We've been asked to bid for a public heritage and survey office that photographs buildings and quarry faces as large stitched panoramas. They need a robotic panoramic camera head that sits on a tripod, works through a grid of overlapping shots and fires the shutter itself. It has to carry 4.5 kg of camera and lens, with the centre of mass up to 100 mm off the tilt axis. Pan is a full 360° at 30°/s. Tilt runs from 65° down to 90° up at 15°/s. Each shot should land within 1° of its place. Cameras are up to 150 mm wide, with the lens centre 25 to 65 mm above the camera's base and the lens's no-parallax point up to 65 mm ahead of the tripod screw.

It must fit their tripods (3/8-16, some 1/4-20), the 1/4-20 camera thread and a 2.5 mm shutter lead. With the camera off it goes in a case with 310 x 340 x 190 mm clear inside, and people carry it uphill, so keep it under 4 kg with the battery. It works at 7.2 V, draws 19 W at most and runs 1.6 hours with everything moving. The battery comes out without tools and also charges in place from a plain 12 V adapter. Crews set it up on the head itself, with no phone or laptop. It's used outdoors in dry weather.

The tender scores price and repair, so depots must be able to swap worn units with hex keys and screwdrivers. Plan on 3,000 a year at a works cost of about $280. We're a small maker of metal and plastic parts. We can't work magnesium, and our bench assemblers can't be adjusting drives by feel.

---

**1. What the camera does to the tilt axis**

The payload asks 4.5 × 9.81 × 0.100 = 4.4 N m. For the cradle under it, at its lowest and rearmost setting, I allow 1.1 N m. The tilt drive must therefore run at 5.5 N m.

Pan carries no weight on level ground. Starting about 0.12 kg m² up to 30°/s in 0.2 s takes 0.3 N m. A tripod leaning 5° adds 5.5 × sin 5° = 0.5 N m.

**2. Two drums, not one arm**

A single side arm is simpler, but the camera then hangs about 100 mm from its only bearing, and one motor does all the lifting. A pancake stepper that fits a slim drum gives 0.065 × 75 × 0.78 − 0.4 = 3.4 N m, which isn't enough. A bigger motor would make one side thick.

I use a yoke with a motor in each drum. The drums are 94 mm across and 31.5 mm thick, and the head measures 271 mm over their covers. One upright casting serves both sides, turned half round, so the price aim pays for one tool. The thumbscrew heads leave 166 mm for the camera.

**3. Lifting 5.5 N m with flat motors**

Three spur stages (12/45, 14/56, 13/65) give 75:1:
- Running: 2 × 0.065 × 75 × 0.78 − 0.8 = 6.8 N m.
- Holding, with 0.09 N m a motor: 9.7 N m. At a standstill the controller halves the current, and drag helps: 2 × 0.045 × 75 + 0.8 = 7.55 N m.
- At 45:1 the same motors would give 3.8 N m and stall.

At 15°/s the motors turn at only 188 rpm. A full step is 0.024°.

A worm would hold the camera with the power off. At about 40% efficiency and the same ratio it gives 3.1 N m, and nobody could push the cradle round by hand. I take the spur gears. They can be driven backwards, so they need a brake, but a brake still slips under a firm push.

Holding puts 0.09 × 75 / 0.0195 = 346 N on each last mesh, so the tilt's compound gears and wheels are sintered steel. Its grade and hardening must still be set from the root stress of the 13-tooth pinion.

**4. Keeping a balanced camera still**

A balanced camera would float in the gears' play. Behind each hub a 90 N wave washer presses a nylon washer: 0.25 × 90 × 0.018 = 0.4 N m a side. A pin in each hub runs between the ends of a cast ridge and stops the axis 2° beyond the working range.

**5. Panning without a wire across the joint**

If the motor stood in the foot, its lead would cross a joint that turns all day. Instead the pan wheel is fixed to the spindle, and the motor rides in the base and walks round it. Stages of 3:1 and 5:1 give 0.12 × 15 × 0.88 = 1.58 N m at 1 A a phase, about twice the need. While the tilt runs too, the controller gives the pan motor only 0.7 A, to keep the head under 19 W. That leaves 0.7 × 1.58 = 1.1 N m against 0.8, and I rate the drive at that.

Two 20 x 32 x 7 bearings sit 26 mm apart in one bored tower. The moment of payload and cradle loads each with 5.5 / 0.026 = 210 N.

**6. Gears that set themselves**

Reamed holes and bored seats fix every centre distance. Each gear plate and upright is placed by one dowel or pin in a round 3.02 mm hole and another in a 3.02 x 3.4 mm slot that points at it. The slot takes up 0.2 mm either way. Two round holes would take up only hundredths, and some pieces wouldn't go on.

**7. Light castings, and a base kept short under the lens**

Chassis and uprights are A380 aluminium, with walls of about 2 mm and ribs or box sides for stiffness. Milling them from solid would cost too much at this volume. ABS covers close them, and the tilt motors' leads run up inside the struts.

The base reaches only 39.5 mm behind the pan axis. With the lens 65° down, its centre line then passes the base's rear top edge by about 41 mm. A lens that sees more than 13° below that line still takes in the base; the office must say if it can crop this. Battery and console take the space on the operator's side.

**8. Fitting different cameras**

- Height: 5 mm slotted arms slide 56 mm in the hubs. A thumbscrew wedges each arm's bevels into a vee. The camera's seat lies 17.5 to 73.5 mm below the tilt axis.
- Fore and aft: a rail slides 82 mm under one knob, so the camera screw can sit from 76 mm behind the axis to 6 mm ahead of it.
- Quick release: the camera plate is a 45° dovetail, 38 mm across its lands. A cam lever wedges it under a sprung jaw. A fixed pin in front and a sprung safety pin behind keep it in if the lever is left open.

**9. Power and controls**

Six 1.2 V, 4,300 mAh nickel-metal hydride cells give 7.2 × 4.3 = 31 Wh, or 1.6 hours at 19 W. The pack slides in from the side and a quarter-turn latch holds it. It charges in place at 0.43 A.

A two-line display and six keys face the operator. The head counts motor steps; encoders would cost more than the 1° aim justifies. Three chopper drivers let the controller step one tilt motor alone until both carry alike.

**Making it**

- Chassis and uprights: die cast, machined at seats and bores, powder coated. Draft runs along the pull.
- Covers, console, battery case and lid: moulded ABS, with nearly even walls.
- Foot, spindle, hubs, spacers, stud: turned.
- Pan wheel and motor pinions: brass, hobbed. Compound gears and tilt wheels: pressed and sintered.
- Tilt plates, socket plates, arms, keepers: stamped. Pan plate, clamp base, rail nut: laser cut.
- Rail, jaw, camera plate: sawn from extruded profiles. Platform: milled from flat bar.
- Lever and safety pin: zinc die castings.
- Keypad: pressed silicone. Window, bezel, camera pad, cell insulator: die cut. Battery latch: moulded acetal. Safety spring: coiled wire. Boards: FR4, with soldered parts.
- Bought: motors, bearings, cells, display, sockets, disc springs, knobs, screws.

**Putting it together**

1. Build each drum on its upright: pins, bearing, washers, hub, wheel, gears, then the plate with its motor.
2. Screw the camera and charge sockets, on their plates, into the chassis. Then screw both uprights to it from below and lead their wires down through snap bushes.
3. Fit the finished console.
4. Build the pan drive on its plate and push it up into the tower.
5. Fit main board, battery inlet and clips, and plug in every lead.
6. Lay in the battery; fit bottom cover and foot.
7. Close struts and drums. Add arms, platform, rail and clamp.

For service, the bottom cover comes off after the foot. The pan drive then comes out as a unit, and so does an upright once the cradle is unscrewed from its arm. The sockets come out on their plates, the camera's after the main board and the remote trigger's after the console.

**Check against the brief**

- 4.5 kg at 100 mm: met by calculation for the drive's torque, 6.8 N m against 5.5, but not yet for its gear teeth; missed with the power off, when only 1.75 N m holds; the grip of the hand clamps is to be tested.
- Pan 360° at 30°/s, tilt −65° to +90° at 15°/s: ranges met; speeds under load to be tested.
- Aim within 1°: to be tested. Nominal tooth play is about 0.34° in pan and 0.40° in tilt.
- Camera settings: met, at 17.5 to 73.5 mm in height for 25 to 65, and 76 mm back for 65.
- Camera width: 166 mm clear takes a 150 mm body beside the thumbscrews only if its tripod screw is within (166 − 150) / 2 = 8 mm of the middle. The office must give its cameras' offsets.
- Tripod, camera and shutter connections: met, with a 3/8-16 socket, its 1/4-20 bush, a 1/4-20 camera screw and a 2.5 mm jack.
- Case: met with the lens direction up, the cradle raised and the rail near its middle, at 275 x 302 x 171 mm. With the 302 mm laid along the case's 310, the drums can grow by 340 − 275 = 65 mm in all for the tilt brake.
- Under 4 kg: to be weighed. I aim at 3.29 kg, but the aluminium castings may bring it to about 3.6 kg, which leaves 0.4 kg for the tilt brake.
- 7.2 V: met. 19 W and 1.6 hours: to be tested. With all three motors at 1 A a phase, the estimated 2.7 A would give 7.2 × 2.7 = 19.4 W, slightly over the limit. The pan motor's 0.7 A while the tilt runs saves at least 2.9 × (1² − 0.7²) = 1.5 W. At 19.4 − 1.5 = 17.9 W the battery lasts 31 / 17.9 = 1.7 hours. About 1 W is left to hold the tilt brake open, which would bring the run time back to 1.6 hours; whether that is enough must be checked.
- Battery out by hand, 12 V charging in place: met.
- Grid, shutter release and set-up on the head itself: not shown yet. Keys, display and shutter jack are there, but the controller's software must be written and tested.
- Dry weather: met; the joints aren't sealed, so it isn't for rain.
- Depot repair: met. The nuts of the jacks and the charge socket need a small spanner, so each of these sockets sits on a 1.5 mm steel plate behind the wall. Two hex screws hold the plate, and it is swapped with its socket. The battery is welded shut and is replaced complete, as is an upright with its hub, to which the tilt wheel is bonded.
- No mesh set by hand, no magnesium: met.
- $280 at 3,000 a year: not costed; parts, tools, assembly and the tilt brake must be priced before we bid. The shared upright, step counting, sintered gears and moulded covers serve it.

Trade-offs, all still open:
- With the power off, drag and motor detent hold about 1.75 N m, which is 4.5 kg only 40 mm out of balance, or 15 mm where the cradle's 1.1 N m adds to it. Beyond that the camera runs down to the stop, so it must be balanced or held first. That can trap a hand, so before release the tilt needs a brake that closes by itself when the power fails and holds the full 5.5 N m. It costs drum width, weight and money, draws on the 19 W, and makes the cradle stiff to push by hand. The need is missed until three things are worked out: the brake's type, for at least 5.5 / 75 = 0.073 N m on one motor's shaft, its room in the drum, and the power that holds it open.
- Lost steps aren't measured directly, so a slip could spoil the 1° aim unseen. Full-load runs must rule that out, or encoders go in.
- A lens thicker than about 80 mm that reaches some 170 mm ahead of the axis can touch the base at full down tilt. The office must list its longest lenses; if one touches, the uprights must grow.

The model doesn't yet include the tilt brake.

design.py (build123d, millimetres) builds the pieces and their assembly, and ends with product, the parts list, where each made piece names the folder of its shop programs. Its other words: bodies: what moves as one, the first standing still; joins: how the copies of a body hold; joints: a tree, each at 0 in the pose drawn; after: joints that move first; holds_by: the pair that keeps a setting, or hand, or load; stops: copies that meet at the end of a range; couples: gears, screws, belts and cables; springs: their two ends; cables: drawn only; order: each copy with the way it comes from, and how far; show: about six seconds of the product at work; stands: false if it is held, hung or bolted down; mounted: what a wall, door or bench holds; comes_out: pulls right out; carries: the load of its use; yearly: how many are made in a year; spec: the ratings, loads, sizes and flows of such a product; aside: pushed off its place meanwhile; drives: what moves each axis; tools: tool points with their payload. Part 1 of 3:

FILE: design.py
"""Robotic panoramic camera head: a yoke that pans on a tripod foot, and a camera cradle that tilts between two drums."""
from functools import cache
from math import acos, asin, atan2, cos, degrees, hypot, pi, radians, sin, tan

from build123d import *


# ---- Axes
AXIS_Z = 255
TILT_UP, TILT_DOWN = 90, 65
OVERRUN = 2  # from the controller's tilt limits to the hard stops

# ---- Uprights: x across, y up, z outward from the drum's inner face
DRUM_R, DRUM_Y, DRUM_T = 47, 104, 31.5
UPRIGHT_T, UPRIGHT_WALL, UPRIGHT_FLOOR = 25, 2, 2.2
LEAN, STRUT_W, WINDOW_Y = 8, 17.5, -134
FOOT_WALL, FOOT_STOCK, FACE_STOCK = 6.2, 0.8, 0.3
FOOT_SCREWS = [(x, z) for x in (-15.5, 15.5) for z in (6.5, 18.5)]
FOOT_DOWELS = [(x, 12.5) for x in (-15.5, 15.5)]
FOOT_WIRE, FOOT_WIRE_D = (4, 12.5), 13  # the motor's plug passes through
SCALE_R, SCALE_STEP, SCALE_TICKS = 32, 10, 9
COVER_WALL, COVER_SCREW_R, COVER_SCREW_ANGLES = 1.6, 41.5, (30, 150, 270)
STRUT_COVER_T, STRUT_COVER_R, STRUT_POST_Z, INSERT_HOLE = 2, 1, 19, 4.02

# ---- Tilt gearing, 3.75 x 4 x 5 = 75 : 1; teeth and pins run in lithium grease
TILT_MODULE, WHEEL_MODULE, SHIFT, BACKLASH = 0.5, 0.6, 0.3, 0.05
Z_PINION, Z_FIRST, Z_MIDDLE, Z_SECOND, Z_LAST, Z_WHEEL = 12, 45, 14, 56, 13, 65
TILT_MOTOR_R, TILT_MOTOR_ANGLE, EAR_ANGLE, SOCKET_ANGLE, FIRST_R = 25.5, 83, 151, 144, 32
TILT_MOTOR_D, TILT_MOTOR_L, EAR_PITCH, TILT_PILOT, TILT_SHAFT = 36.5, 17.5, 43.85, 16, 3
GEAR_LOW, GEAR_MID, GEAR_TOP, GEAR_GAP, END_PLAY = 2.45, 7, 9.85, 0.45, 0.15
FIRST_LOW, FIRST_WIDTH, PIN_D, GEAR_BORE, LEAD_IN = 3.6, 2.9, 3, 3.05, 0.3
PRESS, PAN_PRESS, SLIP = 0.03, 0.04, 0.02
PLATE_Z, PLATE_T, COLLAR_H = 10, 2, 1.3
PIN_SLOT_W, PIN_SLOT_L = PIN_D + SLIP, 3.4  # of two pins that place a piece, one stands in a slot that points at the other
PLATE_POSTS = [(33, 1), (-33, 1), (0, -25)]
TILT_PLATE = [(39, -5, 5), (39, 8, 4), (30, 15, 4), (28, 28, 8), (10, 41.5, 10), (-17.5, 40.5, 5), (-27, 31, 5), (-29, 16, 4), (-39, 8, 4), (-39, -5, 5), (-7, -31, 5), (7, -31, 5)]
# The wheel is bedded on its flats in retaining compound and clamped by an M6 at 6 kN, whose friction alone holds 9 N m
WHEEL_BORE, WHEEL_FLATS, WHEEL_PLAY, WHEEL_HUB, WHEEL_TOP, WHEEL_RECESS, HUB_WASHER_T = 13, 10, 0.08, 17, 8.5, 30.5, 3

# ---- Tilt bearings: one a side, free to slide outward; a wave washer behind the hub holds it on its lip and gives the axis its drag
HUB_BEARING, SEAT_LIP, SEAT_RING, SEAT_RING_Z, HUB_SHOULDER = (15, 24, 5), -0.8, 32.4, -2, 17.5
SEAT_TOP = SEAT_LIP + HUB_BEARING[2]
DRAG_WASHER, WAVE_FITTED, FRICTION_T = (33, 39), 1.4, 1
STOP_R, STOP_RIDGE, STOP_ANGLE = 21.5, (20, 24), 180 - (TILT_UP + TILT_DOWN) / 2

# ---- Hubs and arms
HUB_D, HUB_BACK, ARM_Z = 48, -WAVE_FITTED - FRICTION_T, -5
ARM_T, ARM_W, ARM_SLOT, ARM_TRAVEL = 5, 36, 14, 56
ARM_ROOT, ARM_SHOULDER, ARM_NECK = -55, -36, -24
ARM_TICKS = [(x, y) for x in range(0, 51, 5) for y in (-14.5, 14.5)]
ARM_TICK, TICK_DEPTH = (4, 1), 0.2
ARM_SCREWS = [(-49.5, y) for y in (-24, 24)]
CHEEK_Z, GUIDE_Z, GUIDE_D, CHANNEL_W = ARM_Z - ARM_T - 0.3, ARM_Z - ARM_T + 0.5, ARM_SLOT - 0.4, ARM_W + 0.35
VEE, VEE_W, VEE_GAP, BEVEL_START = 30, 2, 0.3, -19  # the thumbscrew wedges the arm's bevels into the hub's vee, clear of its floor
CHANNEL_Z, VEE_H = ARM_Z + VEE_GAP, VEE_W / tan(radians(VEE))
THUMB_D, THUMB_WASHER_T, KNOB_COLLAR = 22, 2, 12
KEEPER_SCREW_R, KEEPER_T, KEEPER_HOLE = 21, 1.5, 2.8
KEEPER = [(-6.5, -8.5, 1.5), (6.5, -8.5, 1.5), (6.5, 3.8, 1.5), (-6.5, 3.8, 1.5)]

# ---- Cradle: x along the lens, z up from the floor of the platform's channel
CRADLE_X = -48
PLATFORM_L, PLATFORM_HALF = 66, DRUM_Y + ARM_Z - ARM_T
RAIL_W, RAIL_H, RAIL_REAR, RAIL_FRONT = 76, 14, -74, 46
RAIL_SECTION = [(RAIL_W / 2, 0, 0.6), (RAIL_W / 2, RAIL_H, 0.6), (27, RAIL_H, 2), (17, 8, 8)]
RAIL_BACK, RAIL_FORTH, RAIL_FLOOR, RAIL_SLOT = 32, 50, 3.5, 6.6
RAIL_TICKS = [(x, 32.5) for x in range(-10, 41, 5)]
PLATFORM_TOP = [(RAIL_W / 2 + 0.25, 0), (RAIL_W / 2 + 0.25, 3), (PLATFORM_HALF - 11, 3), (PLATFORM_HALF - 3, 11), (PLATFORM_HALF, 11)]
PLATFORM_UNDER = [(30.5, -4.5), (35, -9), (54, -9), (60, -3), (PLATFORM_HALF - 14, -3), (PLATFORM_HALF - 10, -7), (PLATFORM_HALF, -7)]
NUT_L, NUT_W, NUT_T, RAIL_STUD = 16, 19.2, 8, 15
UNC_QUARTER, UNC_TRIPOD = (6.35, 1.27), (9.525, 1.588)  # ISO 1222: 1/4-20 and 3/8-16

# ---- Plate clamp: the plate slides in from behind and lies between a fixed pin in front and the safety pin; a cam lever wedges it under a sprung jaw
CLAMP_L, CLAMP_T, CLAMP_WINDOW = 60, 6, (34, 24, 5)
CLAMP_X = RAIL_REAR + CLAMP_L / 2
CLAMP_SCREWS, JAW_SCREWS = [(x, y) for x in (-22, 22) for y in (-31, 31)], [(x, 27.5) for x in (-11, 11)]
DOVETAIL_W, DOVETAIL_LAND, DOVETAIL_H = 38, 0.6, 5  # Arca-type dovetail: 38 across its lands, flanks of 45 degrees
FLANK = DOVETAIL_W / 2 + DOVETAIL_LAND
CAMERA_PLATE_L, CAMERA_PLATE_W, CAMERA_PLATE_T, PAD_T = 44, 42, 9, 1.5
STOP_AT = ((CAMERA_PLATE_L + PIN_D) / 2, 0)
JAW_T, JAW_HEEL, JAW_LIFT, JAW_SHOULDER = 4.5, 1.5, 0.6, 6
CAM_R, CAM_THROW, CAM_PAST, CAM_BITE, PIVOT_D, LEVER_SHOULDER = 8, 1.2, 15, 0.04, 6, 4
LEVER_L, LEVER_W, LEVER_T, LEVER_SWING, PADDLE_T, PADDLE_H = 55, 7, 3.9, 120, 3.2, 10
LEVER_Z, LEVER_SHUT = LEVER_SHOULDER - LEVER_T, 270 - LEVER_SWING / 2  # drawn up against its screw's head, as the flank lifts it
CAM_CENTRE = (CAM_THROW * sin(radians(CAM_PAST)), CAM_THROW * cos(radians(CAM_PAST)))
LEVER_AT = (0, LEVER_Z + CAM_BITE - FLANK - CAM_R - CAM_CENTRE[1])
SAFETY_D, SAFETY_RISE, SAFETY_RAMP, SAFETY_TRAVEL, SAFETY_CUP, SAFETY_WELL = 6, 2.3, 25, 2.6, 6.9, 13
SAFETY_AT = (-(CAMERA_PLATE_L + SAFETY_D) / 2 - 0.2, 0)
TAB_L, TAB_W, TAB_T = 22, 16, 2

# ---- Base
RIM_Z, DECK_Z, BASE_WALL, BASE_DRAFT = 8, 76, 2.2, 1.5
BASE_HALF, BASE_FRONT, BASE_REAR, BASE_REAR_ENDS = 133, 88, -39.5, -34.5
DECK_FRONT, BROW, SLOPE = 24, (56, 70), 56
POD_REAR, POD_HALF, POD_TAPER, POD_DRAFT, CHEEK_ROOT = 20, 82.7, 7.5, 1.2, 5.1
SEAT_Z, SEAT_STOCK, PAD_Z, BOTTOM_T = DECK_Z + 0.5, 0.5, 72.5, 2  # the uprights stand on faced seats
SEAT = ((-23, 23), (DRUM_Y - 0.7, DRUM_Y + UPRIGHT_T + 0.2))
RIB_T, RIB_Z, ROOT_R, LONG_RIB_X, CROSS_RIB_Y = 1.8, 63, 0.8, 11, 101
BOTTOM_SCREWS = [(82.5, 115), (82.5, 0), (82.5, -115), (-30.5, 112), (-34.5, -24), (-30.5, -112)]
CLIP_POSTS, CLIP_Z, CLIP_REACH, CLIP_BORE = [(47, 44), (39, 88)], 44, 8, 5
LEVEL_AT, LEVEL_D, LEVEL_H, LEVEL_SEAT = (8, 0), 14, 6, 3
CAMERA_JACK, CHARGE_JACK, USB_AT = (0, -84), (30, 40), (-55, 52.4)
USB_WINDOW = (12, 9)  # passes the body of a USB 2.0 mini-B plug, 10.6 x 8.5
JACK_NOSE = 3.9
# Each socket sits on a plate behind the wall, with its nut or flange in the wall's hole; two screws from outside hold the plate
SOCKET_PLATE, SOCKET_PLATE_T, SOCKET_HOLE, SOCKET_SCREWS = (27, 14), 1.5, 11, [(-10.5, 0), (10.5, 0)]
FOOT_Y = SEAT_Z - AXIS_Z

# ---- Pan gearing, 3 x 5 = 15 : 1, in lithium grease, and spindle
PAN_MODULE, PAN_BEARING = 0.6, (20, 32, 7)
Z_PAN_PINION, Z_PAN_GEAR, Z_PAN_WHEEL = 15, 45, 75
PAN_GEAR_Y = PAN_MODULE * (Z_PAN_WHEEL + Z_PAN_PINION) / 2
PAN_MOTOR_Y = PAN_GEAR_Y + PAN_MODULE * (Z_PAN_GEAR + Z_PAN_PINION) / 2
PAN_MOTOR_W, PAN_MOTOR_L, PAN_PILOT, PAN_SHAFT = 39.3, 34, 22, 5
PAN_MOTOR_SCREWS = [(x, y) for x in (-15.5, 15.5) for y in (-15.5, 15.5)]  # NEMA 16: M3 on a 31 square
TOWER_Z, TOWER_TOP, TOWER_D, TOWER_SHOULDER, PAN_PLATE_T = 27, 60, 38, 28.5, 3
PAN_POSTS, PAN_DOWELS = [(-28, 0), (28, 0), (-26, 42), (26, 42)], [(-27, 21), (27, 21)]
PAN_PLATE = [(33, -6, 5), (33, 46, 5), (21, 67, 4), (-21, 67, 4), (-33, 46, 5), (-33, -6, 5), (-14, -21, 10), (14, -21, 10)]
TRIPOD_FOOT_D, TRIPOD_FOOT_T, FLANGE_D, FLANGE_Z, NOSE_D, FLANGE_SCREW_R = 76, 5.2, 36, 7, 16, 14
TOMMY_HOLES, TOMMY_D, TOMMY_DEPTH = 6, 3.2, 10
PAN_WHEEL_Z, PAN_WHEEL_T, RING_SHOULDER = 12, 5, 23.5
PAN_GEAR_Z, PAN_GEAR_STEP, PAN_GEAR_T, STUD_D, STUD_SEAT = 11.4, 6.2, 9.6, 4, 7
SPACER_L, CAP_T, CAP_SPIGOT = TOWER_TOP - TOWER_Z - 2 * PAN_BEARING[2], 4, 2

# ---- Console
CONSOLE_TOP, CONSOLE_BROW, CONSOLE_NOSE, CONSOLE_WALL, FACET = 83, 74, 102, 2, 1.5
NOSE_Z = CONSOLE_TOP - (CONSOLE_NOSE - CONSOLE_BROW) * tan(radians(SLOPE))
BEZEL, WINDOW, BEZEL_T, BEZEL_SEAT = (106, 42), (82, 30), 1, 0.6
BEZEL_OPENING = (WINDOW[0] + 0.3, WINDOW[1] + 0.3)
BOTTOM_FRONT = CONSOLE_NOSE + (NOSE_Z - RIM_Z) * tan(radians(FACET))
DISPLAY_Z, DISPLAY_FRAME = -8, (71, 24)
DISPLAY_SCREWS = [(x, y) for x in (-37.5, 37.5) for y in (-15.5, 15.5)]  # 16 x 2 display: holes at 75 x 31
CONSOLE_SCREWS = [(x, y) for x in (-60, 60) for y in (-16, -2)]  # a driver reaches them through the open bottom
KEYS_Z, CROSS_R, CROSS_KEY_R, BUTTON_D, KEY_RISE, KEY_BOARD_Z = 24, (4.5, 12.5), 8.5, 10, 3.5, -8
BUTTONS = [(-30, 7), (-48, 7)]
KEYS = [(CROSS_KEY_R, 0), (0, CROSS_KEY_R), (-CROSS_KEY_R, 0), (0, -CROSS_KEY_R), *BUTTONS]
KEY_BOARD_SCREWS, REMOTE_JACK = [(21, 0), (-39, -8)], (48, 7)

# ---- Boards
BOARD_T, MAIN_BOARD, MAIN_BOARD_AT = 1.6, (76, 68), (6, -63, 56)
MAIN_BOARD_SCREWS = [(x, y) for x in (-33, 33) for y in (-29, 29)]
KEY_BOARD = (-57, 26, 14.5)
# reference: poles, pitch, centre, angle
CONNECTORS = {"J1": (5, 2.5, (21, -29), 0), "J2": (4, 2, (-16, 29), 180), "J3": (4, 2, (-20.5, -29), 0), "J4": (4, 2, (-4.5, -29), 0), "J5": (3, 2, (4, 29), 0),
              "J6": (10, 2, (33, 10), 90), "J7": (7, 2, (33, -13), 90), "J8": (2, 2, (16, 29), 0), "J9": (2, 2, (8, -29), 0)}
KEY_CONNECTOR = (7, 2, (-26, 9), 0)
HEADERS = {2: (1.95, 4.5, 8), 2.5: (2.45, 5.75, 9.8)}  # JST PH and XH by pitch: end beyond the last pin, depth, mated height

# ---- Battery pack: origin midway across the case, at the foot of its flange's inner face
PACK_AT, PACK_W, PACK_L, PACK_H, PACK_WALL, PACK_DRAFT = (41.5, -BASE_HALF - 0.1, RIM_Z + 0.05), 73, 111, 20, 1.6, 0.7
PACK_FLANGE, PACK_FLANGE_T, PACK_BOW, TONGUE = (-54.5, 44.5), 2.9, 3.5, 0.8
CELL_D, CELL_L, CELL_PITCH, CELL_X, CELL_Y, STRAP_T, INSULATOR_T = 18, 67, 18.1, -0.55, 8.1, 0.2, 0.3  # 4/3 FA cells
CELL_Z, VALLEYS = PACK_WALL + CELL_D / 2, [CELL_Y + (k + 0.5) * CELL_PITCH for k in range(5)]
STRAP = [(x, y, 1) for x, y in ((-12, -3), (12, -3), (12, 3), (-12, 3))]
SOCKET_X, SOCKET_W, SOCKET_H, SOCKET_OUT, INLET_SCREW_X = 17, 20, 10, 7, 14
LATCH_AT, LATCH_D, LATCH_FLATS, LATCH_REACH, RING_GAP = (-45.5, 11), 7, 5.9, 10.6, 1.05
LATCH_HEAD_D, LATCH_HEAD_Z, LATCH_CAM_Z = 14, PACK_FLANGE_T - 0.05, (-3, -5)
BAY = (-10.5, PACK_AT[0] + PACK_W / 2 + 0.7, PACK_AT[2] + PACK_H + PACK_WALL + 0.3)
INLET_AT = (PACK_AT[0] + SOCKET_X, PACK_AT[1] + PACK_L + SOCKET_OUT + 4.2, PACK_AT[2] + PACK_H + 2)
INLET_POSTS = [(INLET_AT[0] + x, INLET_AT[1]) for x in (-INLET_SCREW_X, INLET_SCREW_X)]

UP, DOWN = (0, 0, 1), (0, 0, -1)
STANDING = (Align.CENTER, Align.CENTER, Align.MIN)
CUT = Mode.SUBTRACT


def polar(r, angle):
    return r * cos(radians(angle)), r * sin(radians(angle))


def corner(a, b, opposite):
    """The angle between the sides a and b of a triangle."""
    return degrees(acos((a * a + b * b - opposite * opposite) / (2 * a * b)))


def strut_edge(y):
    """Half the upright's width at height y."""
    return DRUM_R / cos(radians(LEAN)) + y * tan(radians(LEAN))


SECOND_R = WHEEL_MODULE * (Z_WHEEL + Z_LAST) / 2
FIRST_ANGLE = TILT_MOTOR_ANGLE + corner(TILT_MOTOR_R, FIRST_R, TILT_MODULE * (Z_PINION + Z_FIRST) / 2)
TILT_MOTOR_AT, FIRST_AT = polar(TILT_MOTOR_R, TILT_MOTOR_ANGLE), polar(FIRST_R, FIRST_ANGLE)
SECOND_AT = polar(SECOND_R, FIRST_ANGLE + corner(FIRST_R, SECOND_R, TILT_MODULE * (Z_MIDDLE + Z_SECOND) / 2))
PIN_LINE = degrees(atan2(FIRST_AT[1] - SECOND_AT[1], FIRST_AT[0] - SECOND_AT[0]))
EARS = [tuple(m + e for m, e in zip(TILT_MOTOR_AT, polar(EAR_PITCH / 2, EAR_ANGLE + a))) for a in (0, 180)]
COVER_SCREWS = [polar(COVER_SCREW_R, a) for a in COVER_SCREW_ANGLES]
STRUT_SCREWS = [(side * (strut_edge(-66) - 6.2), -66) for side in (1, -1)] + [(-6, -160)]
FLANGE_SCREWS, FLANGE_DOWEL = [polar(FLANGE_SCREW_R, a) for a in (0, 120, 240)], polar(FLANGE_SCREW_R, 60)
STOP_PINS = [polar(STOP_R, side * STOP_ANGLE) for side in (1, -1)]  # the near hub's and the far hub's

SIDES = [Rot(0, 0, turn) * Pos(0, -DRUM_Y, AXIS_Z) * Rot(90, 0, 0) for turn in (0, 180)]
CRADLE = Plane((CRADLE_X, 0, AXIS_Z), x_dir=UP, z_dir=(1, 0, 0)).location
CLAMP = CRADLE * Pos(CLAMP_X, 0, RAIL_H)
NORMAL = Vector(sin(radians(SLOPE)), 0, cos(radians(SLOPE)))
CONSOLE = Plane(((CONSOLE_BROW + CONSOLE_NOSE) / 2, 0, (CONSOLE_TOP + NOSE_Z) / 2), x_dir=(0, 1, 0), z_dir=NORMAL).location
CONSOLE_STANDOFF = (CONSOLE.position - Vector(BROW[0], 0, BROW[1])).dot(NORMAL)
KEYPAD = Plane((CONSOLE_NOSE + (NOSE_Z - KEYS_Z) * tan(radians(FACET)), 0, KEYS_Z), x_dir=(0, 1, 0), z_dir=(cos(radians(FACET)), 0, sin(radians(FACET)))).location
KEYS_IN_CONSOLE = CONSOLE.inverse() * KEYPAD
MAIN = Plane(MAIN_BOARD_AT, x_dir=(1, 0, 0), z_dir=DOWN).location
CHARGE = Pos(0, BASE_HALF, RIM_Z) * Rot(BASE_DRAFT, 0, 0) * Pos(CHARGE_JACK[0], 0, CHARGE_JACK[1] - RIM_Z) * Rot(-90, 0, 0)
SOCKETS = [Pos(*CAMERA_JACK, DECK_Z) * Rot(0, 0, 90), KEYPAD * Pos(*REMOTE_JACK, 0), CHARGE]  # on the wall's outer face: camera, remote trigger, charger
SOCKET_PLATES = [at * Pos(0, 0, -wall) for at, wall in zip(SOCKETS, (BASE_WALL, CONSOLE_WALL, BASE_WALL))]
PACK = Pos(PACK_AT)
LATCH = PACK * Pos(LATCH_AT[0], 0, LATCH_AT[1]) * Rot(90, 0, 0)


def point(place, *p):
    return tuple((place * Pos(*p)).position)


def way(place, *v):
    return tuple((place * Pos(*v)).position - place.position)


# ---------------------------------------------------------------- features
def boss(d, z0, z1, at=((0, 0),), draft=0, mode=Mode.ADD):
    """Round bosses or holes, d across at z0, that narrow by the draft toward z1."""
    far = d - 2 * abs(z1 - z0) * tan(radians(draft))
    low, high = (d, far) if z1 > z0 else (far, d)
    with Locations(*[(x, y, min(z0, z1)) for x, y in at]):
        if draft:
            Cone(low / 2, high / 2, abs(z1 - z0), align=STANDING, mode=mode)
        else:
            Cylinder(d / 2, abs(z1 - z0), align=STANDING, mode=mode)


def block(x, y, z, mode=Mode.ADD):
    with Locations((min(x), min(y), min(z))):
        Box(abs(x[1] - x[0]), abs(y[1] - y[0]), abs(z[1] - z[0]), align=Align.MIN, mode=mode)


def rise(sketch, z0, z1, draft=0, mode=Mode.ADD):
    """Extrudes a sketch from z0 to z1; it narrows by the draft on the way."""
    for face in sketch.faces():
        face = face if face.normal_at().Z * (z1 - z0) > 0 else -face
        extrude(face.moved(Pos(0, 0, z0)), amount=abs(z1 - z0), taper=draft, mode=mode)


def outline(corners, plane=Plane.XY):
    """A polygon; a third number at a corner is its radius."""
    area = sum(a[0] * b[1] - a[1] * b[0] for a, b in zip(corners, [*corners[1:], corners[0]]))
    with BuildSketch(plane) as s:
        Polygon(*[c[:2] for c in (corners if area > 0 else corners[::-1])], align=None)
        for x, y, r in (c for c in corners if len(c) > 2 and c[2]):
            fillet(s.vertices().sort_by_distance((x, y, 0))[0], r)
    return s.sketch


def rectangle(x, y, r=0):
    return outline([(x[0], y[0], r), (x[1], y[0], r), (x[1], y[1], r), (x[0], y[1], r)])


def centred(w, h, r=0):
    return rectangle((-w / 2, w / 2), (-h / 2, h / 2), r)


def slot(a, b, width):
    with BuildSketch() as s:
        with Locations(((a[0] + b[0]) / 2, (a[1] + b[1]) / 2)):
            SlotCenterToCenter(hypot(b[0] - a[0], b[1] - a[1]), width, rotation=degrees(atan2(b[1] - a[1], b[0] - a[0])))
    return s.sketch


def flatted(d, across):
    with BuildSketch() as s:
        Circle(d / 2)
        Rectangle(d + 1, across, mode=Mode.INTERSECT)
    return s.sketch


def both_sides(half):
    return [*half, *[(-c[0], *c[1:]) for c in half[::-1]]]


def turned(profile, mode=Mode.ADD):
    """Revolves (diameter, z) points about z."""
    revolve(outline([(d / 2, z) for d, z in profile], Plane.XZ), Axis.Z, mode=mode)


PITCH = {2.5: 0.45, 3: 0.5, 4: 0.7, 5: 0.8, 6: 1}


def hole(at, along, d, depth, **more):
    """A drilled hole; the depth is to the drill's point."""
    return dict(at=list(at), along=list(along), d=d, depth=depth, **more)


def tapped(at, along, size, length, pitch=None):
    """A tapped hole for a screw that enters by length."""
    p = pitch or PITCH[size]
    core = round((size - p) * 10 + 0.1) / 10
    return hole(at, along, core, round(length + 3.4 * p + 0.3 * core, 1), tap=size, tap_depth=round(length + 1.6 * p, 1), **({"pitch": p} if pitch else {}))


def reamed(at, along, d, depth):
    """A reamed hole with a lead-in."""
    return hole(at, along, round(d - 0.2, 1), depth, ream=d, countersink=round(d + 2 * LEAD_IN, 1))


def socket_holes(place):
    """Through the wall, for a socket and for the screws of its plate."""
    inward = way(place, *DOWN)
    return [hole(point(place, 0, 0, 0), inward, SOCKET_HOLE, 6), *[hole(point(place, x, y, 0), inward, 3.4, 4.2) for x, y in SOCKET_SCREWS]]


def drill(holes):
    for h in holes:
        d, depth = h.get("ream", h["d"]), h["depth"]
        mouth = h.get("tap", d)
        steps = [(h["countersink"], 0), (mouth, (h["countersink"] - mouth) / 2)] if "countersink" in h else [(mouth, 0)]
        steps += [(mouth, h["tap_depth"]), (d, h["tap_depth"])] if "tap" in h else []
        section = outline([(0, 0), *[(w / 2, z) for w, z in steps], (d / 2, depth - 0.3 * d), (0, depth)], Plane.XZ)
        add(Solid.revolve(section.face(), 360, Axis.Z).moved(Plane(h["at"], z_dir=h["along"]).location), mode=CUT)


def tip_d(module, z, shift=0):
    return module * (z + 2 + 2 * shift)


@cache
def teeth(module, z, shift=0):
    """An involute spur gear of 20 degrees, with a tooth on +x."""
    pitch, pressure = module * z / 2, radians(20)
    base, tip, root = pitch * cos(pressure), tip_d(module, z, shift) / 2, pitch - module * (1.25 - shift)

    def half(r):
        roll = acos(min(base / r, 1))
        return degrees((pi / 2 + 2 * shift * tan(pressure)) / z - BACKLASH / 2 / pitch + tan(pressure) - pressure - tan(roll) + roll)

    start = max(base, root)
    flank, edges = (start, (start + tip) / 2, tip), []
    for a in (360 * k / z for k in range(z)):
        for side in (-1, 1):
            edges.append(Edge.make_three_point_arc(*[polar(r, a + side * half(r)) for r in flank]))
            if root < base:
                edges.append(Edge.make_line(polar(root, a + side * half(base)), polar(base, a + side * half(base))))
        edges.append(Edge.make_line(polar(tip, a - half(tip)), polar(tip, a + half(tip))))
        edges.append(Edge.make_line(polar(root, a + half(start)), polar(root, a + 360 / z - half(start))))
    return Face(Wire.combine(edges)[0])


def meshed(angle, z, at, z_mate, at_mate):
    """The turn at which a gear meshes with one that stands at angle."""
    line = degrees(atan2(at_mate[1] - at[1], at_mate[0] - at[0]))
    return line + 180 + 180 / z_mate - (angle - line) * z / z_mate


# ---------------------------------------------------------------- base
def base_plan(inset=0):
    half, front = BASE_HALF - inset, BASE_FRONT - inset
    with BuildSketch() as s:
        with BuildLine():
            Polyline((BASE_REAR_ENDS + inset, -half), (front, -half), (front, half), (BASE_REAR_ENDS + inset, half))
            ThreePointArc((BASE_REAR_ENDS + inset, half), (BASE_REAR + inset, 0), (BASE_REAR_ENDS + inset, -half))
        make_face()
        fillet(s.vertices().group_by(Axis.X)[0], 12 - inset)
        fillet(s.vertices().group_by(Axis.X)[-1], 6 - inset)
    return s.sketch


def side_view(corners, inset=0):
    with BuildSketch(Plane.XZ) as s:
        add(outline(corners))
        if inset:
            offset(amount=-inset)
    return s.sketch


@cache
def base_body(inset=0):
    toe = (BROW[0] + (BROW[1] + 10) / tan(radians(SLOPE)), -10)
    with BuildPart() as p:
        rise(base_plan(inset), RIM_Z, DECK_Z + 2, BASE_DRAFT)
        extrude(side_view([(-60, -10), toe, (*BROW, 8), (DECK_FRONT, DECK_Z), (-60, DECK_Z)], inset), amount=150, both=True, mode=Mode.INTERSECT)
        roof = [f for f in p.faces() if f.normal_at().Z > 0.3]
        rim = [e for e in p.edges() if sum(e in f.edges() for f in roof) == 1]
        fillet(rim, 1 if inset else 2)
    return p.part


def console_side(inset=0):
    sill = (CONSOLE_NOSE + NOSE_Z * tan(radians(FACET)), 0)
    return side_view([(0, 0), sill, (CONSOLE_NOSE, NOSE_Z, 4), (CONSOLE_BROW, CONSOLE_TOP, 4), (0, CONSOLE_TOP)], inset)


def pod_plan(inset=0, front=115):
    half = lambda x: POD_HALF - inset - (x - POD_REAR) * tan(radians(POD_TAPER))
    rear = POD_REAR - 1.5 + inset
    return outline([(rear, -half(rear)), (front, -half(front)), (front, half(front)), (rear, half(rear))])


@cache
def pod(inset=0):
    """The hump that carries the console."""
    with BuildPart() as p:
        rise(pod_plan(), RIM_Z, CONSOLE_TOP + 2, POD_DRAFT)
        extrude(console_side(inset), amount=100, both=True, mode=Mode.INTERSECT)
    return p.part


@cache
def chassis_outside():
    with BuildPart() as p:
        add(pod(CONSOLE_WALL))
        top = CONSOLE_TOP + 2
        rise(pod_plan(CHEEK_ROOT - (top - RIM_Z) * tan(radians(POD_DRAFT)), 120), top, RIM_Z - 1, POD_DRAFT, CUT)
        add(base_body())
        boss(LEVEL_D + 0.5, DECK_Z, DECK_Z - LEVEL_SEAT, [LEVEL_AT], 3, CUT)
        rise(rectangle((37, 50), (-4, 30), 3), DECK_Z, BROW[1] - 3, 3, CUT)  # cable window
        for side in (1, -1):
            rise(rectangle(SEAT[0], [side * y for y in SEAT[1]], 0.5), DECK_Z, SEAT_Z + SEAT_STOCK, 5)
    return p.part


@cache
def chassis_room():
    """The hollow under the deck, with the bearing tower, ribs and posts that stand in it."""
    top, roof = DECK_Z - 1, DECK_Z - BASE_WALL
    grown = lambda d, z, draft: d + 2 * (top - z) * tan(radians(draft))
    with BuildPart() as p:
        roots = lambda: [e for e in p.edges(Select.NEW) if e.center().Z > RIM_Z]
        add(base_body(BASE_WALL))
        for side in (1, -1):
            rise(rectangle((-23, 23), (side * (CROSS_RIB_Y + 0.5), side * 135)), top, PAD_Z, 5, CUT)
        # ribs: ends, lowest edge
        for a, b, z in [*[((-42, y), (70, y), RIB_Z - 1) for y in (-CROSS_RIB_Y, CROSS_RIB_Y)], ((-42, 0), (28, 0), TOWER_Z + 6), *[((56, y), (90, y), BAY[2]) for y in (-40, -CROSS_RIB_Y)]]:
            rise(slot(a, b, grown(RIB_T, z, 1.5)), top, z, 1.5, CUT)
            fillet(roots(), ROOT_R)
        for d, z, places, draft in ((TOWER_D, TOWER_Z, [(0, 0)], 1.2), (6, TOWER_Z, PAN_POSTS + PAN_DOWELS, 1.2), (6, INLET_AT[2], INLET_POSTS, 1.2), (6, CLIP_Z, CLIP_POSTS, 1.2),
                                    (6, MAIN_BOARD_AT[2], [point(MAIN, x, y, 0)[:2] for x, y in MAIN_BOARD_SCREWS], 2.5)):
            boss(grown(d, z, draft), top, z, places, draft, CUT)
            fillet(roots(), ROOT_R)
        for x, y in BOTTOM_SCREWS:
            rise(slot((x, y), (x + (8 if x > 0 else -8), y), grown(5.6, RIM_Z, 1.2)), top, RIM_Z, 1.2, CUT)
            fillet(roots(), ROOT_R)
        long_rib = outline(both_sides([(RIB_T / 2, RIB_Z), (RIB_T / 2 + 0.3, roof + 0.05, ROOT_R), (2.5, roof + 0.05), (2.5, top)]), Plane.XZ)
        for x in (-LONG_RIB_X, LONG_RIB_X):
            extrude(long_rib.moved(Pos(x, 0, 0)), amount=CROSS_RIB_Y, both=True, mode=CUT)
        boss(PAN_BEARING[1] - 0.5, TOWER_Z, TOWER_TOP - 0.4, draft=1)
        boss(TOWER_SHOULDER, TOWER_TOP - 0.4, DECK_Z - BASE_WALL, draft=2.5)
        boss(LEVEL_D + 5.5, top, DECK_Z - LEVEL_SEAT - BASE_WALL, [LEVEL_AT], 5, CUT)
        lean = (BAY[2] - RIM_Z) * tan(radians(2))
        extrude(outline([(BAY[0] - lean, RIM_Z), (BAY[1] + lean, RIM_Z), (*BAY[1:], 1), (BAY[0], BAY[2], 1)], Plane.XZ.offset(BASE_HALF - 5)), amount=8, dir=(0, -1, 0))
    return p.part


def usb_window():
    with BuildPart() as p:
        rise(centred(USB_WINDOW[0] + 2, USB_WINDOW[1] + 2, 2.5), -22, 5.5, 2)
    return p.part.moved(Plane((BASE_REAR, *USB_AT), x_dir=(0, 1, 0), z_dir=(1, 0, 0)).location)


def on_deck(side, x, z):
    return point(side, x, FOOT_Y, z)


CHASSIS_HOLES = [
    *[tapped((x, y, TOWER_Z), UP, 3, 7) for x, y in PAN_POSTS],
    *[tapped(point(MAIN, x, y, 0), UP, 3, 6.4) for x, y in MAIN_BOARD_SCREWS],
    *[tapped((x, y, z), UP, 3, 6) for z, posts in ((RIM_Z, BOTTOM_SCREWS), (INLET_AT[2], INLET_POSTS), (CLIP_Z, CLIP_POSTS)) for x, y in posts],
    *[hole(on_deck(s, *at), DOWN, 4.5, 6.5) for s in SIDES for at in FOOT_SCREWS],
    *[reamed(on_deck(s, *at), DOWN, PIN_D + SLIP, 7) for s in SIDES for at in FOOT_DOWELS],
    *[hole(on_deck(s, *FOOT_WIRE), DOWN, FOOT_WIRE_D + 1, 9.5) for s in SIDES],
    *[hole(point(CONSOLE, x, y, -CONSOLE_STANDOFF), -NORMAL, 3.2, 4.5) for x, y in CONSOLE_SCREWS],
    *socket_holes(SOCKETS[0]), *socket_holes(SOCKETS[2])]
PAN_DOWEL_HOLES = [reamed((x, y, TOWER_Z), UP, PIN_D - PRESS, 6.4) for x, y in PAN_DOWELS]  # cut in one set-up with the bearing seats
SEAT_SLOTS = [on_deck(s, *FOOT_DOWELS[0])[:2] for s in SIDES]  # one dowel places each upright, the other clocks it


def make_chassis(machined=True):
    with BuildPart() as p:
        add(chassis_outside())
        add(chassis_room(), mode=CUT)
        add(usb_window(), mode=CUT)
        if machined:
            boss(PAN_BEARING[1], TOWER_Z, TOWER_TOP, mode=CUT)
            boss(PAN_BEARING[1] + 1.2, TOWER_Z, TOWER_Z + 0.6, draft=45, mode=CUT)
            for side in (1, -1):
                block(SEAT[0], [side * y for y in SEAT[1]], (SEAT_Z, SEAT_Z + 1), CUT)
            drill(CHASSIS_HOLES + PAN_DOWEL_HOLES)
            with BuildSketch(Plane.XY.offset(PAD_Z)), Locations(SEAT_SLOTS):
                SlotOverall(PIN_SLOT_L, PIN_SLOT_W)
            extrude(amount=SEAT_Z - PAD_Z, mode=CUT)
    return p.part


def make_bottom_cover():
    low = RIM_Z - BOTTOM_T
    with BuildPart() as p:
        rise(base_plan(), RIM_Z, low)
        rise(pod_plan(front=BOTTOM_FRONT), RIM_Z, low)
        left, right = PACK_AT[0] - PACK_W / 2 - 0.8, PACK_AT[0] + PACK_W / 2 + 0.8
        for a, b in [((BAY[0] + 0.5, -126.5), (left + 0.1, -95.5)), ((left, -96.5), (left, -32)), ((right, -108), (right, -32))]:  # battery guides, flared to the width of the mouth
            rise(slot(a, b, 1.4), RIM_Z, RIM_Z + 5, 1)
        inside = BASE_HALF - BASE_WALL - 1.2
        for a, b in [((-15, inside), (70, inside)), ((BASE_FRONT - BASE_WALL - 1.2, 12), (BASE_FRONT - BASE_WALL - 1.2, 104)), ((-31, -100), (-34, -32)), ((-34, 32), (-31, 100)),
                     ((-20, 85), (72, 85)), ((45, 10), (45, 75))]:  # locating and stiffening ribs
            rise(slot(a, b, 1.4), RIM_Z, RIM_Z + 3, 1)
        for a, b in [((-14, -24.8), (3, -24.8)), ((19, -19.5), (27.2, -11.5)), ((27, -12.5), (27, 58))]:  # a fence keeps the leads out of the pan gears
            rise(slot(a, b, 1.4), RIM_Z, RIM_Z + 12, 0.6)
        boss(FLANGE_D + 2, low, RIM_Z, mode=CUT)
        boss(3.4, low, RIM_Z, BOTTOM_SCREWS, mode=CUT)
    return p.part


# ---------------------------------------------------------------- console
def key_shapes(gap=0):
    """Four direction keys in a ring, cancel and OK."""
    with BuildSketch() as s:
        Circle(CROSS_R[1] + gap)
        Circle(CROSS_R[0] - gap, mode=CUT)
        for angle in (45, 135):
            Rectangle(40, 2.6 - 2 * gap, rotation=angle, mode=CUT)
        fillet(s.vertices(), 0.8)
        with Locations(*BUTTONS):
            Circle(BUTTON_D / 2 + gap)
    return s.sketch


def key_holes():
    """Square to the facet, and again along the mould's pull, so that their lower walls draw."""
    pull = Vector(way(KEYS_IN_CONSOLE.inverse(), *DOWN))
    return [Solid.extrude(face, along * (CONSOLE_WALL / -along.Z)).moved(KEYS_IN_CONSOLE) for along, gap in ((Vector(DOWN), 0.3), (pull, 0.26)) for face in key_shapes(gap).faces()]


def key_board_posts():
    with BuildPart() as p:
        for x, y in KEY_BOARD_SCREWS:
            u, v, w = point(KEYS_IN_CONSOLE, x, y, (KEY_BOARD_Z - CONSOLE_WALL) / 2)
            rise(slot((u, v - 2), (u, v + 2), 4.5), w + 8, w - 8, 0.6)
        add(Solid.make_box(200, 60, -KEY_BOARD_Z - 1, Plane((-100, -30, KEY_BOARD_Z))).moved(KEYS_IN_CONSOLE), mode=Mode.INTERSECT)
    return p.part


CONSOLE_EDGE = point(CONSOLE.inverse(), POD_REAR, 0, CONSOLE_TOP)
CONSOLE_HOLES = [*[hole(point(KEYS_IN_CONSOLE, x, y, KEY_BOARD_Z), way(KEYS_IN_CONSOLE, *UP), 1.7, 6.2) for x, y in KEY_BOARD_SCREWS],
                 *socket_holes(CONSOLE.inverse() * SOCKETS[1])]


def make_console(drilled=True):
    """In the plane of the display."""
    with BuildPart() as p:
        add(pod().moved(CONSOLE.inverse()))
        add(extrude(console_side(CONSOLE_WALL), amount=100, both=True, mode=Mode.PRIVATE).moved(CONSOLE.inverse()), mode=CUT)
        block((-100, 100), (CONSOLE_EDGE[1] - 0.6, 100), (-100, 0), CUT)  # broken edge
        rise(centred(BEZEL[0] + 0.4, BEZEL[1] + 0.4, 2.2), -BEZEL_SEAT, 1, mode=CUT)
        rise(centred(DISPLAY_FRAME[0] + 1, DISPLAY_FRAME[1] + 1, 0.5), -CONSOLE_WALL, 0, mode=CUT)
        boss(4.6, -CONSOLE_WALL, DISPLAY_Z, DISPLAY_SCREWS, 1)
        boss(1.8, DISPLAY_Z, -CONSOLE_WALL, DISPLAY_SCREWS, 0.5, CUT)
        boss(6, -CONSOLE_WALL, -CONSOLE_STANDOFF, CONSOLE_SCREWS, 0.6)
        boss(2.45, -CONSOLE_STANDOFF, -CONSOLE_WALL - 0.5, CONSOLE_SCREWS, 0.6, CUT)
        add(key_board_posts())
        for opening in key_holes():
            add(opening, mode=CUT)
        if drilled:
            drill(CONSOLE_HOLES)
    return p.part


def make_bezel():
    with BuildPart() as p:
        rise(centred(*BEZEL, 2), 0, BEZEL_T)
        rise(centred(*BEZEL_OPENING, 1), 0, BEZEL_T, mode=CUT)
    return p.part


def make_window():
    with BuildPart() as p:
        rise(centred(*WINDOW, 1), 0, BEZEL_T)
    return p.part


def mat_outline(inset=0):
    with BuildSketch() as s:
        Circle(CROSS_R[1] + 2.5 - inset)
        add(slot(BUTTONS[1], (-6, BUTTONS[1][1]), BUTTON_D + 4.4 - 2 * inset))
    return s.sketch


def make_keypad():
    web = -CONSOLE_WALL - 1
    with BuildPart() as p:
        rise(mat_outline(), -CONSOLE_WALL, KEY_BOARD_Z)
        rise(mat_outline(1.3), web, KEY_BOARD_Z, mode=CUT)
        rise(key_shapes(), -CONSOLE_WALL, KEY_RISE)
        fillet(p.edges().group_by(Axis.Z)[-1], 0.6)
        boss(3, web, KEY_BOARD_Z + 1.7, KEYS)  # plungers over the switches
    return p.part


def make_main_board():
    with BuildPart() as p:
        rise(centred(*MAIN_BOARD), 0, BOARD_T)
        boss(3.2, 0, BOARD_T, MAIN_BOARD_SCREWS, mode=CUT)
    return p.part


def socket_plate(bore):
    """z = 0 is the face against the wall."""
    back = -SOCKET_PLATE_T - COLLAR_H
    with BuildPart() as p:
        rise(centred(*SOCKET_PLATE, 2), 0, -SOCKET_PLATE_T)
        boss(3 + SOCKET_PLATE_T, -SOCKET_PLATE_T, back, SOCKET_SCREWS)  # extruded and tapped for the screws
        boss(3, 0, back, SOCKET_SCREWS, mode=CUT)
        boss(bore, 0, -SOCKET_PLATE_T, mode=CUT)
    return p.part


def make_jack_plate():
    return socket_plate(6.2)


def make_charge_plate():
    return socket_plate(8.2)


def make_key_board():
    with BuildPart() as p:
        rise(rectangle(KEY_BOARD[:2], (-KEY_BOARD[2], KEY_BOARD[2])), 0, BOARD_T)
        boss(2.7, 0, BOARD_T, KEY_BOARD_SCREWS, mode=CUT)
    return p.part


# ---------------------------------------------------------------- battery pack
def pack_plan(inset=0):
    half, end, face = PACK_W / 2 - inset, PACK_L - inset, inset - PACK_FLANGE_T
    wings = [[], []] if inset else [[(x, face), (x, 0), (side * half, 0)] for x, side in zip(PACK_FLANGE, (-1, 1))]
    with BuildSketch() as s:
        with BuildLine():
            Polyline((half, face), *wings[1], (half, end), (-half, end), *wings[0][::-1], (-half, face))
            ThreePointArc((-half, face), (0, face - PACK_BOW), (half, face))
        make_face()
        fillet(s.vertices().group_by(Axis.Y)[-1], 4 - inset)
    return s.sketch


@cache
def pack_outside():
    with BuildPart() as p:
        rise(pack_plan(), PACK_H, 0, PACK_DRAFT)
    return p.part


PACK_HOLES = [hole((LATCH_AT[0], -PACK_FLANGE_T - 0.2, LATCH_AT[1]), (0, 1, 0), LATCH_D + 0.3, 6)]


def make_battery_case(drilled=True):
    with BuildPart() as p:
        add(pack_outside())
        rise(pack_plan(PACK_WALL), PACK_H, PACK_WALL, PACK_DRAFT, CUT)
        fillet(p.edges().filter_by_position(Axis.Z, PACK_WALL - 0.01, PACK_WALL + 0.01), 0.5)
        for k, y in enumerate(VALLEYS):  # ribs behind the straps hold the cells endwise, and keep a channel open for the leads
            side = (-1) ** k
            tip = CELL_X + side * (CELL_L / 2 + STRAP_T) + (INSULATOR_T if side > 0 else 0)
            rise(rectangle((tip, side * (PACK_W / 2 - 1)), (y - 0.6, y + 0.6)), PACK_WALL, CELL_Z + 3, 0.5)
        rise(pack_plan(PACK_WALL / 2), PACK_H, PACK_H - TONGUE - 0.1, mode=CUT)  # rebate for the lid
        rise(rectangle((SOCKET_X - SOCKET_W / 2 - 0.3, SOCKET_X + SOCKET_W / 2 + 0.3), (PACK_L - 4, PACK_L + 2)), PACK_H, PACK_H - SOCKET_H, 1, CUT)
        if drilled:
            drill(PACK_HOLES)
    return p.part


def make_battery_lid():
    with BuildPart() as p:
        rise(pack_plan(PACK_WALL / 2 + 0.05), 0, -TONGUE)  # tongue for the weld
        rise(pack_plan(PACK_WALL + 0.1), 0, -TONGUE, mode=CUT)
        block((SOCKET_X - SOCKET_W / 2 - 0.3, SOCKET_X + SOCKET_W / 2 + 0.3), (PACK_L - 4, PACK_L), (0, -TONGUE), CUT)
        rise(pack_plan(), 0, PACK_WALL)
        for y in VALLEYS:  # ribs reach down between the cells and hold them on the floor
            for side in (1, -1):
                rise(slot((side * 14, y), (side * 30, y), 1.3), 0, -6.4, 1)
    return p.part


def make_cell_strap():
    with BuildPart() as p:
        rise(outline(STRAP), 0, STRAP_T)
    return p.part


INSULATOR_END, INSULATOR_LOW, INSULATOR_TOP = CELL_Y + 5 * CELL_PITCH + 8.4, PACK_WALL + 0.1, PACK_H - 0.2
INSULATOR = [(-0.5, INSULATOR_LOW, 1), (INSULATOR_END, INSULATOR_LOW, 1), (INSULATOR_END, 14, 1), (INSULATOR_END - 5.5, INSULATOR_TOP, 1),
             (VALLEYS[0] + 4.5, INSULATOR_TOP, 1), (VALLEYS[0], 14, 1.5), (VALLEYS[0] - 4.5, INSULATOR_TOP, 1), (-0.5, INSULATOR_TOP, 1)]


def make_cell_insulator():
    """Fish paper between the cells' ends and the leads that pass them."""
    with BuildPart() as p:
        rise(outline(INSULATOR), 0, INSULATOR_T)
    return p.part


def make_latch_knob():
    """z = 0 is the flange's inner face."""
    head, end = LATCH_HEAD_Z, LATCH_CAM_Z[1] + 0.1
    with BuildPart() as p:
        boss(LATCH_HEAD_D, head, head + 1.8, draft=3)
        rise(slot((-5, 0), (5, 0), 2.2), head + 1.8, head + 3.4, 3)
        boss(LATCH_D, head, -RING_GAP, draft=0.6)
        rise(flatted(LATCH_D - 0.1, LATCH_FLATS), -RING_GAP, end, 0.6)
        boss(2.3, end, head - 0.2, draft=0.5, mode=CUT)
    return p.part


def make_latch_cam():
    """Its two flats stop on the case's side, shut and open."""
    stop = -PACK_W / 2 - LATCH_AT[0]
    with BuildPart() as p:
        with BuildSketch() as s:
            add(outline([(-12, -stop), (0, -stop), (0, 0), (stop, 0), (stop, 5), (-12, 5)]))
            Circle(stop)
            Circle(LATCH_REACH, mode=Mode.INTERSECT)
            add(rectangle((-12, 12), (-12, 5.6)), mode=Mode.INTERSECT)
        rise(s.sketch, *LATCH_CAM_Z)
        boss(10.6, LATCH_CAM_Z[0], -RING_GAP, draft=1)
        rise(flatted(LATCH_D + 0.05, LATCH_FLATS + 0.15), -RING_GAP, LATCH_CAM_Z[1], 0.6, CUT)
    return p.part


# ---------------------------------------------------------------- pan axis
def make_foot():
    """Its knurled rim comes to the base's rear edge; a 3 mm bar in the rim's holes tightens it on the tripod's stud."""
    with BuildPart() as p:
        turned(FOOT_PROFILE)
        drill(FOOT_HOLES)
    return p.part


FOOT_BORE = NOSE_D + 0.05
FOOT_PROFILE = [(FOOT_BORE, 0), (TRIPOD_FOOT_D - 1.6, 0), (TRIPOD_FOOT_D, 0.8), (TRIPOD_FOOT_D, TRIPOD_FOOT_T - 0.5), (TRIPOD_FOOT_D - 1, TRIPOD_FOOT_T),
                (FLANGE_D, TRIPOD_FOOT_T), (FLANGE_D, FLANGE_Z), (FOOT_BORE + 1, FLANGE_Z), (FOOT_BORE, FLANGE_Z - 0.5)]
FOOT_HOLES = [*[hole((x, y, 0), UP, 3.4, FLANGE_Z + 2, countersink=6.9) for x, y in FLANGE_SCREWS],
              *[hole((*polar(TRIPOD_FOOT_D / 2, a), TRIPOD_FOOT_T / 2), (*polar(-1, a), 0), TOMMY_D, TOMMY_DEPTH + 1) for a in range(0, 360, 360 // TOMMY_HOLES)]]
SPINDLE_NOSE, SPINDLE_TOP = 1.3, TOWER_TOP - CAP_SPIGOT - 0.3
SPINDLE_PROFILE = [(0, SPINDLE_NOSE), (NOSE_D - 1, SPINDLE_NOSE), (NOSE_D, SPINDLE_NOSE + 0.5), (NOSE_D, FLANGE_Z), (FLANGE_D, FLANGE_Z), (FLANGE_D, PAN_WHEEL_Z),
                   (PAN_BEARING[0], PAN_WHEEL_Z), (PAN_BEARING[0], SPINDLE_TOP - 0.6), (PAN_BEARING[0] - 1.2, SPINDLE_TOP), (0, SPINDLE_TOP)]

TRIPOD_SOCKET = tapped((0, 0, SPINDLE_NOSE), UP, UNC_TRIPOD[0], 9, UNC_TRIPOD[1])  # ISO 1222 tripod socket, 3/8-16
SPINDLE_END = tapped((0, 0, SPINDLE_TOP), DOWN, 5, 9.8)
SPINDLE_HOLES = [*[hole((x, y, FLANGE_Z), UP, 3.4, 6.6) for x, y in FLANGE_SCREWS], reamed((*FLANGE_DOWEL, FLANGE_Z), UP, PIN_D - PRESS, 7.5)]


def make_spindle():
    with BuildPart() as p:
        turned(SPINDLE_PROFILE)
        drill([TRIPOD_SOCKET, SPINDLE_END, *SPINDLE_HOLES])
    return p.part


PAN_WHEEL_BORE, PAN_WHEEL_L = PAN_BEARING[0] + 0.03, TOWER_Z - PAN_WHEEL_Z
PAN_WHEEL_HOLES = [*[tapped((x, y, 0), UP, 3, PAN_WHEEL_T + 0.4) for x, y in FLANGE_SCREWS], reamed((*FLANGE_DOWEL, 0), UP, PIN_D + 2 * SLIP, 7.5)]


def make_pan_wheel():
    with BuildPart() as p:
        rise(teeth(PAN_MODULE, Z_PAN_WHEEL, -SHIFT), 0, PAN_WHEEL_T)
        boss(RING_SHOULDER, PAN_WHEEL_T, PAN_WHEEL_L)
        boss(PAN_WHEEL_BORE, 0, PAN_WHEEL_L, mode=CUT)
        boss(PAN_WHEEL_BORE + 1.2, 0, 0.6, draft=45, mode=CUT)
        drill(PAN_WHEEL_HOLES)
    return p.part


INNER_SPACER, OUTER_SPACER = (PAN_BEARING[0] + 0.1, RING_SHOULDER), (TOWER_SHOULDER, PAN_BEARING[1] - 0.1)


def ring(bore, outside, z0, z1):
    with BuildPart() as p:
        boss(outside, z0, z1)
        boss(bore, z0, z1, mode=CUT)
    return p.part


def make_inner_spacer():
    return ring(*INNER_SPACER, 0, SPACER_L)


def make_outer_spacer():
    return ring(*OUTER_SPACER, 0, SPACER_L)


CAP_PROFILE = [(5.5, -CAP_SPIGOT), (PAN_BEARING[0] - 0.9, -CAP_SPIGOT), (PAN_BEARING[0] - 0.1, 0.4 - CAP_SPIGOT), (PAN_BEARING[0] - 0.1, 0), (RING_SHOULDER, 0), (RING_SHOULDER, CAP_T), (5.5, CAP_T)]


def make_spindle_cap():
    with BuildPart() as p:
        turned(CAP_PROFILE)
    return p.part


# The holes for the two dowels, the stud and the motor's pilot are reamed in one jig, and fix both centre distances.
PAN_PLATE_CUTS = [(TOWER_SHOULDER, (0, 0)), *[(3.4, at) for at in PAN_POSTS], *[(3.4, (x, PAN_MOTOR_Y + y)) for x, y in PAN_MOTOR_SCREWS]]
PAN_PLATE_HOLES = [hole((0, PAN_GEAR_Y, PAN_PLATE_T), DOWN, STUD_SEAT - 0.2, 7.5, ream=STUD_SEAT), reamed((0, PAN_MOTOR_Y, PAN_PLATE_T), DOWN, PAN_PILOT + 0.03, 12),
                   *[reamed((x, y, PAN_PLATE_T), DOWN, PIN_D + SLIP, 6) for x, y in PAN_DOWELS]]
PAN_SLOT = PAN_DOWELS[1]  # one dowel places the plate, the other clocks it


def make_pan_plate():
    with BuildPart() as p:
        rise(outline(PAN_PLATE), 0, PAN_PLATE_T)
        for d, at in PAN_PLATE_CUTS:
            boss(d, 0, PAN_PLATE_T, [at], mode=CUT)
        drill(PAN_PLATE_HOLES)
        with BuildSketch(), Locations(PAN_SLOT):
            SlotOverall(PIN_SLOT_L, PIN_SLOT_W)
        extrude(amount=PAN_PLATE_T, mode=CUT)
    return p.part


STUD_COLLAR = TOWER_Z - PAN_PLATE_T - PAN_GEAR_Z - PAN_GEAR_T - 0.1
STUD_GROOVE = STUD_COLLAR + PAN_GEAR_T + 0.2
STUD_PROFILE = [(0, -PAN_PLATE_T + 0.1), (STUD_SEAT - 0.5, -PAN_PLATE_T + 0.1), (STUD_SEAT + 0.08, -PAN_PLATE_T + 0.4), (STUD_SEAT + 0.08, 0), (10, 0), (10, STUD_COLLAR), (STUD_D - 0.05, STUD_COLLAR),
                (STUD_D - 0.05, STUD_GROOVE + 1.5), (3.35, STUD_GROOVE + 1.8), (0, STUD_GROOVE + 1.8)]
CLIP_GROOVE = (3.2, 0.65)  # DIN 6799 3.2


def make_gear_stud():
    with BuildPart() as p:
        turned(STUD_PROFILE)
        add(ring(CLIP_GROOVE[0], 5, STUD_GROOVE, STUD_GROOVE + CLIP_GROOVE[1]), mode=CUT)
    return p.part


# Compound gears: wheel, pinion, width of the wheel, whole length, bore
PAN_GEAR = ((PAN_MODULE, Z_PAN_GEAR, -SHIFT), (PAN_MODULE, Z_PAN_PINION, SHIFT), PAN_GEAR_T - PAN_GEAR_STEP, PAN_GEAR_T, STUD_D)
FIRST_GEAR = ((TILT_MODULE, Z_FIRST, -SHIFT), (TILT_MODULE, Z_MIDDLE, SHIFT), FIRST_WIDTH, GEAR_TOP - FIRST_LOW, GEAR_BORE)
SECOND_GEAR = ((TILT_MODULE, Z_SECOND, -SHIFT), (WHEEL_MODULE, Z_LAST, SHIFT), GEAR_TOP - GEAR_MID - GEAR_GAP, GEAR_TOP - GEAR_LOW, GEAR_BORE)
# Motor pinions, pressed on flush with the shaft's end: module, teeth, width, bore
PAN_PINION, TILT_PINION = (PAN_MODULE, Z_PAN_PINION, 4.5, PAN_SHAFT - PAN_PRESS), (TILT_MODULE, Z_PINION, 4, TILT_SHAFT - PRESS)


def compound_gear(wheel, pinion, width, length, bore):
    with BuildPart() as p:
        rise(teeth(*wheel), 0, width)
        rise(teeth(*pinion), width, length)
        boss(bore, 0, length, mode=CUT)
        for face, inward in ((0, 1), (length, -1)):
            boss(bore + 2 * LEAD_IN, face, face + inward * LEAD_IN, draft=45, mode=CUT)
    return p.part


def motor_pinion(module, z, width, bore):
    with BuildPart() as p:
        rise(teeth(module, z, SHIFT), 0, width)
        boss(bore, 0, width, mode=CUT)
        boss(bore + 2 * LEAD_IN, width, width - LEAD_IN, draft=45, mode=CUT)
    return p.part


def make_pan_gear():
    return compound_gear(*PAN_GEAR)


def make_pan_pinion():
    return motor_pinion(*PAN_PINION)


# ---------------------------------------------------------------- uprights
def upright_outline(inset=0, foot=FOOT_Y, radius=0):
    r, edge = DRUM_R - inset, strut_edge(foot) - inset / cos(radians(LEAN))
    with BuildSketch() as s:
        with BuildLine():
            Polyline(polar(r, 180 + LEAN), (-edge, foot), (edge, foot), polar(r, -LEAN))
            ThreePointArc(polar(r, -LEAN), (0, r), polar(r, 180 + LEAN))
        make_face()
        if radius:
            fillet(s.vertices().group_by(Axis.Y)[0], radius)
    return s.sketch


def strut_window(grow=0):
    r = (strut_edge(WINDOW_Y) - STRUT_W) * cos(radians(LEAN)) + grow
    x, y = polar(r, -LEAN)
    top = x - (WINDOW_Y + y) * tan(radians(LEAN))
    with BuildSketch() as s:
        with BuildLine():
            Polyline((x, WINDOW_Y + y), (top, 0), (-top, 0), (-x, WINDOW_Y + y))
            ThreePointArc((-x, WINDOW_Y + y), (0, WINDOW_Y - r), (x, WINDOW_Y + y))
        make_face()
        Circle(DRUM_R - grow, mode=CUT)
        fillet(s.vertices().group_by(Axis.Y)[-1], 2.5 + grow)
    return s.sketch


def scale_ticks():
    with BuildSketch() as s:
        with PolarLocations(SCALE_R, SCALE_TICKS, 270 - SCALE_STEP * (SCALE_TICKS - 1) / 2, SCALE_STEP * SCALE_TICKS):
            SlotOverall(5, 1.5)
    return s.sketch


def stop_ridge():
    """The hub's stop pin runs in the gap between its ends."""
    end = STOP_ANGLE - OVERRUN - degrees(asin(PIN_D / 2 / STOP_R))
    with BuildSketch() as s:
        Circle(STOP_RIDGE[1])
        Circle(STOP_RIDGE[0], mode=CUT)
        add(outline([(0, 0), polar(HUB_D, end), (-HUB_D, 0), polar(HUB_D, -end)]), mode=CUT)
    return s.sketch


@cache
def upright_outside():
    with BuildPart() as p:
        rise(upright_outline(foot=FOOT_Y - FOOT_STOCK), UPRIGHT_T, 0, 1)
        rise(strut_window(UPRIGHT_T * tan(radians(2))), 0, UPRIGHT_T, 2, CUT)
        rise(scale_ticks(), 0, 0.4, 15, CUT)
        boss(SEAT_RING, 0, SEAT_RING_Z, draft=2)
        rise(stop_ridge(), 0, SEAT_RING_Z, 2)
    return p.part
